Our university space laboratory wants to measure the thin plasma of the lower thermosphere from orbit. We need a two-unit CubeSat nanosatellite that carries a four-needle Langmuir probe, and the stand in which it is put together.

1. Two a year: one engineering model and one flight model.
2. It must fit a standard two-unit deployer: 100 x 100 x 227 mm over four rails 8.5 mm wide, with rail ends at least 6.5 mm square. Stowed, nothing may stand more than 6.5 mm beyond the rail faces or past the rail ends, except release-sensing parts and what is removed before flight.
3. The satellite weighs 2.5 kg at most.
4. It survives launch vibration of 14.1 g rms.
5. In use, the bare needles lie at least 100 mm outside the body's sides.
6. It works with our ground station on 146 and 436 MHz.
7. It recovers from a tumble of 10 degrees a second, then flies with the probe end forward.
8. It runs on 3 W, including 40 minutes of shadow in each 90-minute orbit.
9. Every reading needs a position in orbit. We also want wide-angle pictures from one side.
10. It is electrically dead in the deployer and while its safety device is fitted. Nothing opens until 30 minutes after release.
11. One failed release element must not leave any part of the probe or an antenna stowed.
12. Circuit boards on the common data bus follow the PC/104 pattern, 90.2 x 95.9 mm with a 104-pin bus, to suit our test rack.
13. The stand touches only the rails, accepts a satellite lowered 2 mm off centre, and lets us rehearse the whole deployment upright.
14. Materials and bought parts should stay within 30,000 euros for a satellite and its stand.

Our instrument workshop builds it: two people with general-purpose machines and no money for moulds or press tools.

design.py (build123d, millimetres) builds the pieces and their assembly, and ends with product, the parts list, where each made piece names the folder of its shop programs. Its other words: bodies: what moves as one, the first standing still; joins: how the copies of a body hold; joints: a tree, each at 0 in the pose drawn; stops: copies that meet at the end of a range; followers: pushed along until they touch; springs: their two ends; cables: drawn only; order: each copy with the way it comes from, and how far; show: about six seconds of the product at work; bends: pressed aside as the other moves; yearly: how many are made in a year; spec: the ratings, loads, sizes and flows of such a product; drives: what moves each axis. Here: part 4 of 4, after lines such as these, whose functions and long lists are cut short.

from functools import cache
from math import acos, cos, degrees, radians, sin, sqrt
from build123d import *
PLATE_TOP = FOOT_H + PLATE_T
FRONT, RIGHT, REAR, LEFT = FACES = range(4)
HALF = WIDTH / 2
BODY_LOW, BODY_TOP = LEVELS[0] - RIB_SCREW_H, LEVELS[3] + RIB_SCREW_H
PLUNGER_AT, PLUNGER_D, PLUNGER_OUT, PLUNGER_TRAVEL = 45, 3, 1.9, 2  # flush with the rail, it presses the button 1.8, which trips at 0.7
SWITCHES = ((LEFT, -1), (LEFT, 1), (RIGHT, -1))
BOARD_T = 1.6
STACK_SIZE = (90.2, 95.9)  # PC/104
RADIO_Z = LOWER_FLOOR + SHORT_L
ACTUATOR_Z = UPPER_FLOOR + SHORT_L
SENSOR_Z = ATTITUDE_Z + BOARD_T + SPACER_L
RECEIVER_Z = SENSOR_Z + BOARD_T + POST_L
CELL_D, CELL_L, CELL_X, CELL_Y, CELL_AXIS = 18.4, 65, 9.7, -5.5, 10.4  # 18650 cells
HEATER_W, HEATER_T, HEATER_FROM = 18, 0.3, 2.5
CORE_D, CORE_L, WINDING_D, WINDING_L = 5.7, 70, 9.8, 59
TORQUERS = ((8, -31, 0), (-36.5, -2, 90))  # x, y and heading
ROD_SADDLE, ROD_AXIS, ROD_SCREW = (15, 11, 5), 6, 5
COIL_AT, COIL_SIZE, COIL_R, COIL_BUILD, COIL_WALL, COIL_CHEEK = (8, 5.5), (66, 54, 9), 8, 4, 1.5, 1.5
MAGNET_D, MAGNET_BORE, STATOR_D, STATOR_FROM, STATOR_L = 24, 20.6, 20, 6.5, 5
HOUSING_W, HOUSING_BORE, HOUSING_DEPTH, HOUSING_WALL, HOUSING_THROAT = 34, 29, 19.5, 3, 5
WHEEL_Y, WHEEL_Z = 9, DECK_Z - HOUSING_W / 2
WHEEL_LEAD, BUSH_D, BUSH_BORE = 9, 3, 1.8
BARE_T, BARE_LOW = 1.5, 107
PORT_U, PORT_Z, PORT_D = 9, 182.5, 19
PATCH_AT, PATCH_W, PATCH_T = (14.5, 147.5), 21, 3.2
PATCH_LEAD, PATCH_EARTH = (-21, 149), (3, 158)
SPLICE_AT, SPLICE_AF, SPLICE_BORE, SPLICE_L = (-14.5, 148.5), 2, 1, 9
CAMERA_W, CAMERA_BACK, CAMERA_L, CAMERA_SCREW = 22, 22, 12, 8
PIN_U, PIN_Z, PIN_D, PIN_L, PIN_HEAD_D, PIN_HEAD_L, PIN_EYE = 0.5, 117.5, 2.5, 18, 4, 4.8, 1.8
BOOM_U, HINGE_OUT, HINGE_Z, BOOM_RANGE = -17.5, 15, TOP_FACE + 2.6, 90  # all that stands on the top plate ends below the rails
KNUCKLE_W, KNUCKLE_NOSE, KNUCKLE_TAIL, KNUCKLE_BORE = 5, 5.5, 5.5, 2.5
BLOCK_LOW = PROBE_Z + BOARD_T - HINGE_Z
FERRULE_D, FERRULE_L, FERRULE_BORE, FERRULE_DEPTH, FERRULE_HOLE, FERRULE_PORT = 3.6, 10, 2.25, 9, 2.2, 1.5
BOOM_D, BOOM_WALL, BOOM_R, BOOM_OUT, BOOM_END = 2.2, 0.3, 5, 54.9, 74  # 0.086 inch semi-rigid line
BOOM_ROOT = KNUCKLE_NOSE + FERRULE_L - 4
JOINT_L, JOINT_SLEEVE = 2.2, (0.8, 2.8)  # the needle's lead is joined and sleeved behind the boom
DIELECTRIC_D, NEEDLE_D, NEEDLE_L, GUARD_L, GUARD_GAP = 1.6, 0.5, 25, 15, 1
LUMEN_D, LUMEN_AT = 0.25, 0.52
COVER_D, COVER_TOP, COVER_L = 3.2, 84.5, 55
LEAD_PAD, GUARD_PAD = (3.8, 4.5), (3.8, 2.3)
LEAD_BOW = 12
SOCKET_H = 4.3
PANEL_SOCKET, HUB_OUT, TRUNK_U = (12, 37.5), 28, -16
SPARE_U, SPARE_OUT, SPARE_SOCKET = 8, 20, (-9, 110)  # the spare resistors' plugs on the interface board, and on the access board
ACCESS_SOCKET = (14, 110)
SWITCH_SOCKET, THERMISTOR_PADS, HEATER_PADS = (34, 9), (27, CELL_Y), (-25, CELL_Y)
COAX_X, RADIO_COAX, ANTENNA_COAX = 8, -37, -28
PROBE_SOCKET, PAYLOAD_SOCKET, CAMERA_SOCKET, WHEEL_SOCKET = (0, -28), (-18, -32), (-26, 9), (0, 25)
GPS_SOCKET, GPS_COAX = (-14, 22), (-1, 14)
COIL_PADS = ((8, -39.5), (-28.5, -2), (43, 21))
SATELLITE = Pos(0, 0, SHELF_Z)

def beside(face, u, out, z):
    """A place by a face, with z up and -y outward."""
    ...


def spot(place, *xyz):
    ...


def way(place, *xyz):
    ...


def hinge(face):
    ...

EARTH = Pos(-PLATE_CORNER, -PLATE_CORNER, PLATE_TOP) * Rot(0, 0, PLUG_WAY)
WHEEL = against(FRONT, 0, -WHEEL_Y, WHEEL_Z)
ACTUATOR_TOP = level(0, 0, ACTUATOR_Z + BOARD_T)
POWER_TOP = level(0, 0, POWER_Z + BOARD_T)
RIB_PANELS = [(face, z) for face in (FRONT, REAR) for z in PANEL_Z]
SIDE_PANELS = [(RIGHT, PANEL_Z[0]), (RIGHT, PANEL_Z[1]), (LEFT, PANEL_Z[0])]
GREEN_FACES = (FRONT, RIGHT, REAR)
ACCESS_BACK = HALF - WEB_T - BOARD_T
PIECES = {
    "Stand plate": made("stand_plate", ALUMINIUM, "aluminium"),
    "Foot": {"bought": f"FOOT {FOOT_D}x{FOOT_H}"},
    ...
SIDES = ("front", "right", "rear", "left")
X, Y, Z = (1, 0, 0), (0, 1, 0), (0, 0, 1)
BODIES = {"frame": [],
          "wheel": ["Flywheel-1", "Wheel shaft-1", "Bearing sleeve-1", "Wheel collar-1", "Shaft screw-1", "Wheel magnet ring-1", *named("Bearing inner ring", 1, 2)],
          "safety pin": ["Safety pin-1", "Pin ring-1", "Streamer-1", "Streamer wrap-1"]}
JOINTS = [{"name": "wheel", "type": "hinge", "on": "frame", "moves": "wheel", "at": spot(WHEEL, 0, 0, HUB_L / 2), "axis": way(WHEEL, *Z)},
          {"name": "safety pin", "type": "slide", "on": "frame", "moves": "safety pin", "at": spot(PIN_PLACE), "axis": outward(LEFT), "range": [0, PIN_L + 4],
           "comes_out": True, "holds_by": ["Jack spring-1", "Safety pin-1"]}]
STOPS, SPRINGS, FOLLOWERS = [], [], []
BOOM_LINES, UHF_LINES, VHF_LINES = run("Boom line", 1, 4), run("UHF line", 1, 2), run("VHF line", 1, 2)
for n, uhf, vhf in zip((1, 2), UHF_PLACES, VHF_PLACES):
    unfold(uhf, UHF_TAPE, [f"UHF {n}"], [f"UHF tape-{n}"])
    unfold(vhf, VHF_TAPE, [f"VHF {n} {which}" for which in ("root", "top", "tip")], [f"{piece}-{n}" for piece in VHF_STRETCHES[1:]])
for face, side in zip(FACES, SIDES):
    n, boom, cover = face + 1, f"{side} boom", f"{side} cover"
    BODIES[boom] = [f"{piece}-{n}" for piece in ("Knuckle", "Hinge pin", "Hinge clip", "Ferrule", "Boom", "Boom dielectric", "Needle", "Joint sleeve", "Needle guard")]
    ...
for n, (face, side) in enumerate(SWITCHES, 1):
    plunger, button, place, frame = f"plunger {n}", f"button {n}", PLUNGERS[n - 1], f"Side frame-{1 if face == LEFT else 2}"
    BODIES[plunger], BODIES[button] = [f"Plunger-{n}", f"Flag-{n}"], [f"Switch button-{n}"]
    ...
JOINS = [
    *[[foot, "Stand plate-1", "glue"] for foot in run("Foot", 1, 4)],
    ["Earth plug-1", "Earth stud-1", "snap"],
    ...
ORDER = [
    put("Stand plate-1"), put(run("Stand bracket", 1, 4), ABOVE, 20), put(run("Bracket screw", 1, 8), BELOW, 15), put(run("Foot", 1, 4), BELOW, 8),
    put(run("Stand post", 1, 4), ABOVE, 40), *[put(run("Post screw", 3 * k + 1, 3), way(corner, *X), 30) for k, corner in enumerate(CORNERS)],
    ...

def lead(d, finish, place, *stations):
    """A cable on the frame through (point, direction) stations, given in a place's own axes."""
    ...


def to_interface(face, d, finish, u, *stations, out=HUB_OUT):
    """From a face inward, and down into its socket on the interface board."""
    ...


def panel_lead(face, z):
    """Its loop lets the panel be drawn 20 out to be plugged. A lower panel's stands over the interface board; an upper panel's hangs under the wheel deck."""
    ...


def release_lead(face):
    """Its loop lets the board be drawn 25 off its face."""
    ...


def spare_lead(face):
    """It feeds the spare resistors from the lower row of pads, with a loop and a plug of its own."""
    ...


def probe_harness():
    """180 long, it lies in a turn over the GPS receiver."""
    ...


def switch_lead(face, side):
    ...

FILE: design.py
def antenna_coax(x):
    edge, top, low = 1.2 - STACK_SIZE[1] / 2, RADIO_Z + BOARD_T + 2, BODY_LOW + 2
    return lead(1.1, "#555555 plastic", SATELLITE, ((x, RADIO_COAX, top), (0, -1, 0)), ((x, edge + 4.5, top), (0, -1, 0)), ((x, edge, top - 4.5), (0, 0, -1)),
                ((x, edge + 6, top - 11), (0, 1, -0.4)), ((x, ANTENNA_COAX, low), Y))


def boom_lead(face, d, pad, lift, *inside):
    """From inside a boom through the ferrule's side hole, in a turn at the ferrule's mouth, and in a slack bow past the hinge down to its pad."""
    y, mouth, boom = -KNUCKLE_NOSE - FERRULE_HOLE, -KNUCKLE_NOSE - FERRULE_L, f"{SIDES[face]} boom"
    turn = [((2, y + lift, 0), X), ((4, y - 2, lift), (0, -1, 0)), ((2.5, mouth, lift), (0, -1, 0)), ((4.5, mouth - 2, lift), X), ((6.5, mouth, 0.5 + lift), (0.2, 1, 0))]
    stations = [(boom, *station) for station in (*inside, *turn, ((LEAD_BOW, y + 1, 1 + lift), Y))]
    stations += [("frame", (7.5, 2, 1 + lift), (-1, 1, -0.3)), ("frame", (*pad, -2.5), (0, 0, -1)), ("frame", (*pad, BLOCK_LOW), (0, 0, -1))]
    return {"d": d, "finish": "black plastic", "through": [[body, spot(hinge(face), *point), way(hinge(face), *direction)] for body, point, direction in stations]}


def needle_lead(face):
    return boom_lead(face, 0.5, LEAD_PAD, 0, ((0, JOINT_L - BOOM_ROOT, 0), Y), ((1, -KNUCKLE_NOSE - FERRULE_HOLE, 0), X))


def guard_lead(face):
    """It holds the guard at the needle's bias."""
    out, end, lift, inset = HINGE_OUT - BOOM_OUT, BOOM_END - HINGE_Z, 0.4, BOOM_R * (1 - sqrt(0.5))
    return boom_lead(face, 0.15, GUARD_PAD, lift, (((BOOM_D - BOOM_WALL) / 2, out, end - GUARD_GAP), (-1, 0, 1)), ((LUMEN_AT, out, end), Z),
                     ((LUMEN_AT, out, -BOOM_R), Z), ((LUMEN_AT, out + inset, -inset), (0, 1, 1)), ((LUMEN_AT, out + BOOM_R, 0), Y), ((LUMEN_AT, -BOOM_ROOT, 0), Y),
                     ((FERRULE_BORE / 2 + 0.5, lift - KNUCKLE_NOSE - FERRULE_HOLE, 0), X))


SENSOR_TOP, RECEIVER_TOP = SENSOR_Z + BOARD_T, RECEIVER_Z + BOARD_T
PATCH_CORNER = PATCH_AT[0] - PATCH_W / sqrt(2) + 0.7
# Supply rails
#   PV     4.8 V, 0.5 A a board: seven solar boards, each through its diode and red lead to the interface board, by the bus to the charger on the power board,
#          which feeds the cells ahead of the inhibits. A transistor before the charger stays off while the safety pin is in its jack or a deployment switch
#          is pressed; PV itself switches it on again, so flat cells do not keep it off.
#   VBAT   7.4 V, 2 A: two 18650 cells through fuse, protection and inhibit transistors. These stay off while the safety pin is in its jack or a deployment switch is
#          pressed (blue leads; one of them acts in the battery's return).
#   5 V    2 A: converter on the power board, then three current-limited switches: computer and radio by the bus, the upper stack by bus and trunk.
#          A watchdog cycles computer and radio when the I2C bus falls silent; the computer switches the upper stack. Each board makes its own 3.3 V.
#   GND    is bonded to the structure by the plated corner holes of the power, radio and antenna boards, and to shield, top plate and booms by those of the probe board.
# Loads and inputs
#   Wheel motor, 5 V 0.2 A at its peak torque, and its Hall sensors: bridges on the actuator board, ribbon through the housing's back wall.
#   Torque rods and air coil, 5 V, 0.025 and 0.09 A: bridges on the actuator board, their own wire ends.
#   Burn resistors, 7.4 V 0.41 A each: a transistor for each on the release boards and the access board. Mains and spares are fed by separate white leads,
#   each through its own fuse on the interface board.
#   Battery heater, 7.4 V 0.27 A: its own thermostat, a fuse on the power board. Thermistor: charger on the power board.
#   Needles, at 2.5, 4, 5.5 and 10 V, and their guards: amplifiers and bias buffers on the probe board, black leads. The emitter's cathode lies at -11 V,
#   on a shunt of 1k that an amplifier reads without loading it.
#   Probe board and emitter, 5 V: a switch on the sensor board, yellow harness.
#   Camera and GPS receiver, 3.3 V: sensor board. GPS patch: coaxial lead to the receiver. Sun direction: each face's current, on the interface board.
#   Tapes: antenna board, two coaxial leads to the radio board. Radio amplifier, 7.4 V 0.25 A while it sends 0.5 W: by the bus;
#   its 1.35 W of heat leave by ground pours, corner holes and brass spacers into the ribs.
# Each lead is staked with epoxy behind its plug or pad, which is not drawn
CABLES = [
    *[panel_lead(face, z) for face, z in RIB_PANELS + SIDE_PANELS],
    *[wire(face) for face in GREEN_FACES for wire in (release_lead, spare_lead)],
    to_interface(LEFT, 1.2, "white plastic", -SPARE_U, ((SPARE_SOCKET[0], SOCKET_H - ACCESS_BACK, SPARE_SOCKET[1]), Y),
                 ((SPARE_SOCKET[0], -HUB_OUT - 1, SPARE_SOCKET[1] - 6), (0, 0.3, -1)), out=SPARE_OUT),
    to_interface(LEFT, 2, "white plastic", 0, ((ACCESS_SOCKET[0], SOCKET_H - ACCESS_BACK, ACCESS_SOCKET[1]), Y), ((9, -HUB_OUT - 1, ACCESS_SOCKET[1] - 6), (-0.5, 0.3, -1))),
    to_interface(LEFT, 2.6, "#d0b020 plastic", TRUNK_U, ((TRUNK_U, -HUB_OUT, ACTUATOR_Z - SOCKET_H), (0, 0, -1))),
    probe_harness(),
    *[switch_lead(face, side) for face, side in SWITCHES],
    *[antenna_coax(x) for x in (-COAX_X, COAX_X)],
    *[wire(face) for face in FACES for wire in (needle_lead, guard_lead)],
    lead(1, "#7090b0 plastic", WHEEL, ((0, WHEEL_LEAD, STATOR_FROM), (0, 0, -1)), ((0, WHEEL_LEAD, -HOUSING_WALL - 5), (0, 0, -1)),
         ((0, ACTUATOR_Z - WHEEL_Z - SOCKET_H, WHEEL_Y - WHEEL_SOCKET[1]), Y)),
    lead(0.8, "#c08020 plastic", SATELLITE, ((CAMERA_SOCKET[0], CAMERA_W / 2 - PORT_U, PORT_Z), Y), ((*CAMERA_SOCKET, SENSOR_TOP + SOCKET_H), (0, 0, -1))),
    lead(0.8, "#b8b8b0 plastic", beside(LEFT, 0, 0, 0), ((PATCH_CORNER, -HALF - BARE_T - 1, PATCH_AT[1]), (-1, 0, 0)),
         *[((SPLICE_AT[0] + u, -HALF - BARE_T - SPLICE_AF / 2, SPLICE_AT[1]), (-1, 0, 0)) for u in (SPLICE_L, 0)],
         ((PATCH_LEAD[0] + 2.5, -HALF - BARE_T - 1.4, PATCH_LEAD[1]), (-1, 0, 0)), ((PATCH_LEAD[0] - 0.2, -HALF, PATCH_LEAD[1]), Y),
         ((PATCH_LEAD[0], 3.5 - HALF, PATCH_LEAD[1] + 3.5), Z), ((-GPS_COAX[1], 3.5 - HALF, SENSOR_TOP - 4), Z), ((-GPS_COAX[1], 3.5 - HALF, RECEIVER_TOP - 3), Z),
         ((-GPS_COAX[1], 8.5 - HALF, RECEIVER_TOP + 2), Y), ((-GPS_COAX[1], GPS_COAX[0] - 2.5, RECEIVER_TOP + 2), Y)),
    lead(1.2, "#c08020 plastic", SATELLITE, ((GPS_COAX[0] - 2.5, GPS_SOCKET[1], RECEIVER_TOP + 2), (-1, 0, 0)), ((*GPS_SOCKET, SENSOR_TOP + SOCKET_H), (0, 0, -1))),
    lead(0.8, "#b02020 plastic", POWER_TOP, ((-CELL_X - CELL_D / 2, CELL_Y, CELL_AXIS + HEATER_FROM + 0.5), (-1, 0, 0)), ((*HEATER_PADS, 0), (0, 0, -1))),
    lead(0.6, "black plastic", POWER_TOP, ((CELL_X + CELL_D / 2 + 2, CELL_Y, CELL_AXIS), X), ((*THERMISTOR_PADS, 0), (0, 0, -1))),
    *[lead(0.4, "copper", ACTUATOR_TOP, (start, heading), ((*pad, 0), (0, 0, -1))) for pad, (start, heading) in zip(COIL_PADS, (
        ((TORQUERS[0][0], TORQUERS[0][1] - WINDING_D / 2, ROD_AXIS), (0, -1, 0)), ((TORQUERS[1][0] + WINDING_D / 2, TORQUERS[1][1], ROD_AXIS), X),
        ((COIL_AT[0] + COIL_SIZE[0] / 2 - 0.3, COIL_PADS[2][1], COIL_SIZE[2] / 2), X)))],
    lead(2.6, "#e2c414 plastic", EARTH, ((20, 0, 4.5), X), ((45, 0, 1.3 - PLATE_TOP), X)),
]

product = {
    "name": "DUTHSat 2U CubeSat in its integration stand",
    "yearly": 2,
    "pieces": PIECES,
    "bodies": BODIES,
    "joins": JOINS,
    "joints": JOINTS,
    "stops": STOPS,
    "springs": SPRINGS,
    "followers": FOLLOWERS,
    # A line melts through at its resistors, and what it held pushes its ends aside
    "bends": [[line, f"Boom-{n}"] for n, line in enumerate(BOOM_LINES, 1)] + [[line, f"UHF tape-{n}"] for n, line in enumerate(UHF_LINES, 1)]
             + [[line, f"VHF tape tip-{n}"] for n, line in enumerate(VHF_LINES, 1)] + [["Jack spring-1", "Safety pin-1"]],
    "drives": [{"joint": "wheel", "by": ["Wheel stator-1", "Wheel magnet ring-1"], "rated": 0.0002, "peak": 0.001, "speed": 8000 * 6, "brake": False}],
    "cables": CABLES,
    "order": ORDER,
    # A deployment test on the bench: the pin and the needle covers are pulled, and the plungers pressed, by hand.
    "show": [{"move": {"safety pin": PIN_L + 4}, "seconds": 0.6},
             {"move": {f"plunger {n}": PLUNGER_TRAVEL for n in (1, 2, 3)}, "seconds": 0.3},
             {"move": {f"plunger {n}": 0 for n in (1, 2, 3)}, "seconds": 0.2},
             {"move": {"UHF 1": 90, "UHF 2": 90, "VHF 1 tip": 90, "VHF 2 tip": 90}, "seconds": 0.8},
             {"move": {"VHF 1 top": 90, "VHF 2 top": 90}, "seconds": 0.6},
             {"move": {"VHF 1 root": 90, "VHF 2 root": 90}, "seconds": 0.8},
             {"move": {f"{side} boom": BOOM_RANGE for side in SIDES}, "seconds": 1.2},
             {"move": {f"{side} cover": COVER_L for side in SIDES}, "seconds": 0.5},
             {"move": {"wheel": -1440}, "seconds": 1.5, "steady": True}],
    "spec": {"grams": 2000 + 760, "volts": 7.4, "watts": 3, "hot": {"Battery heater-1": 30, "Electron emitter-1": 80}},
}
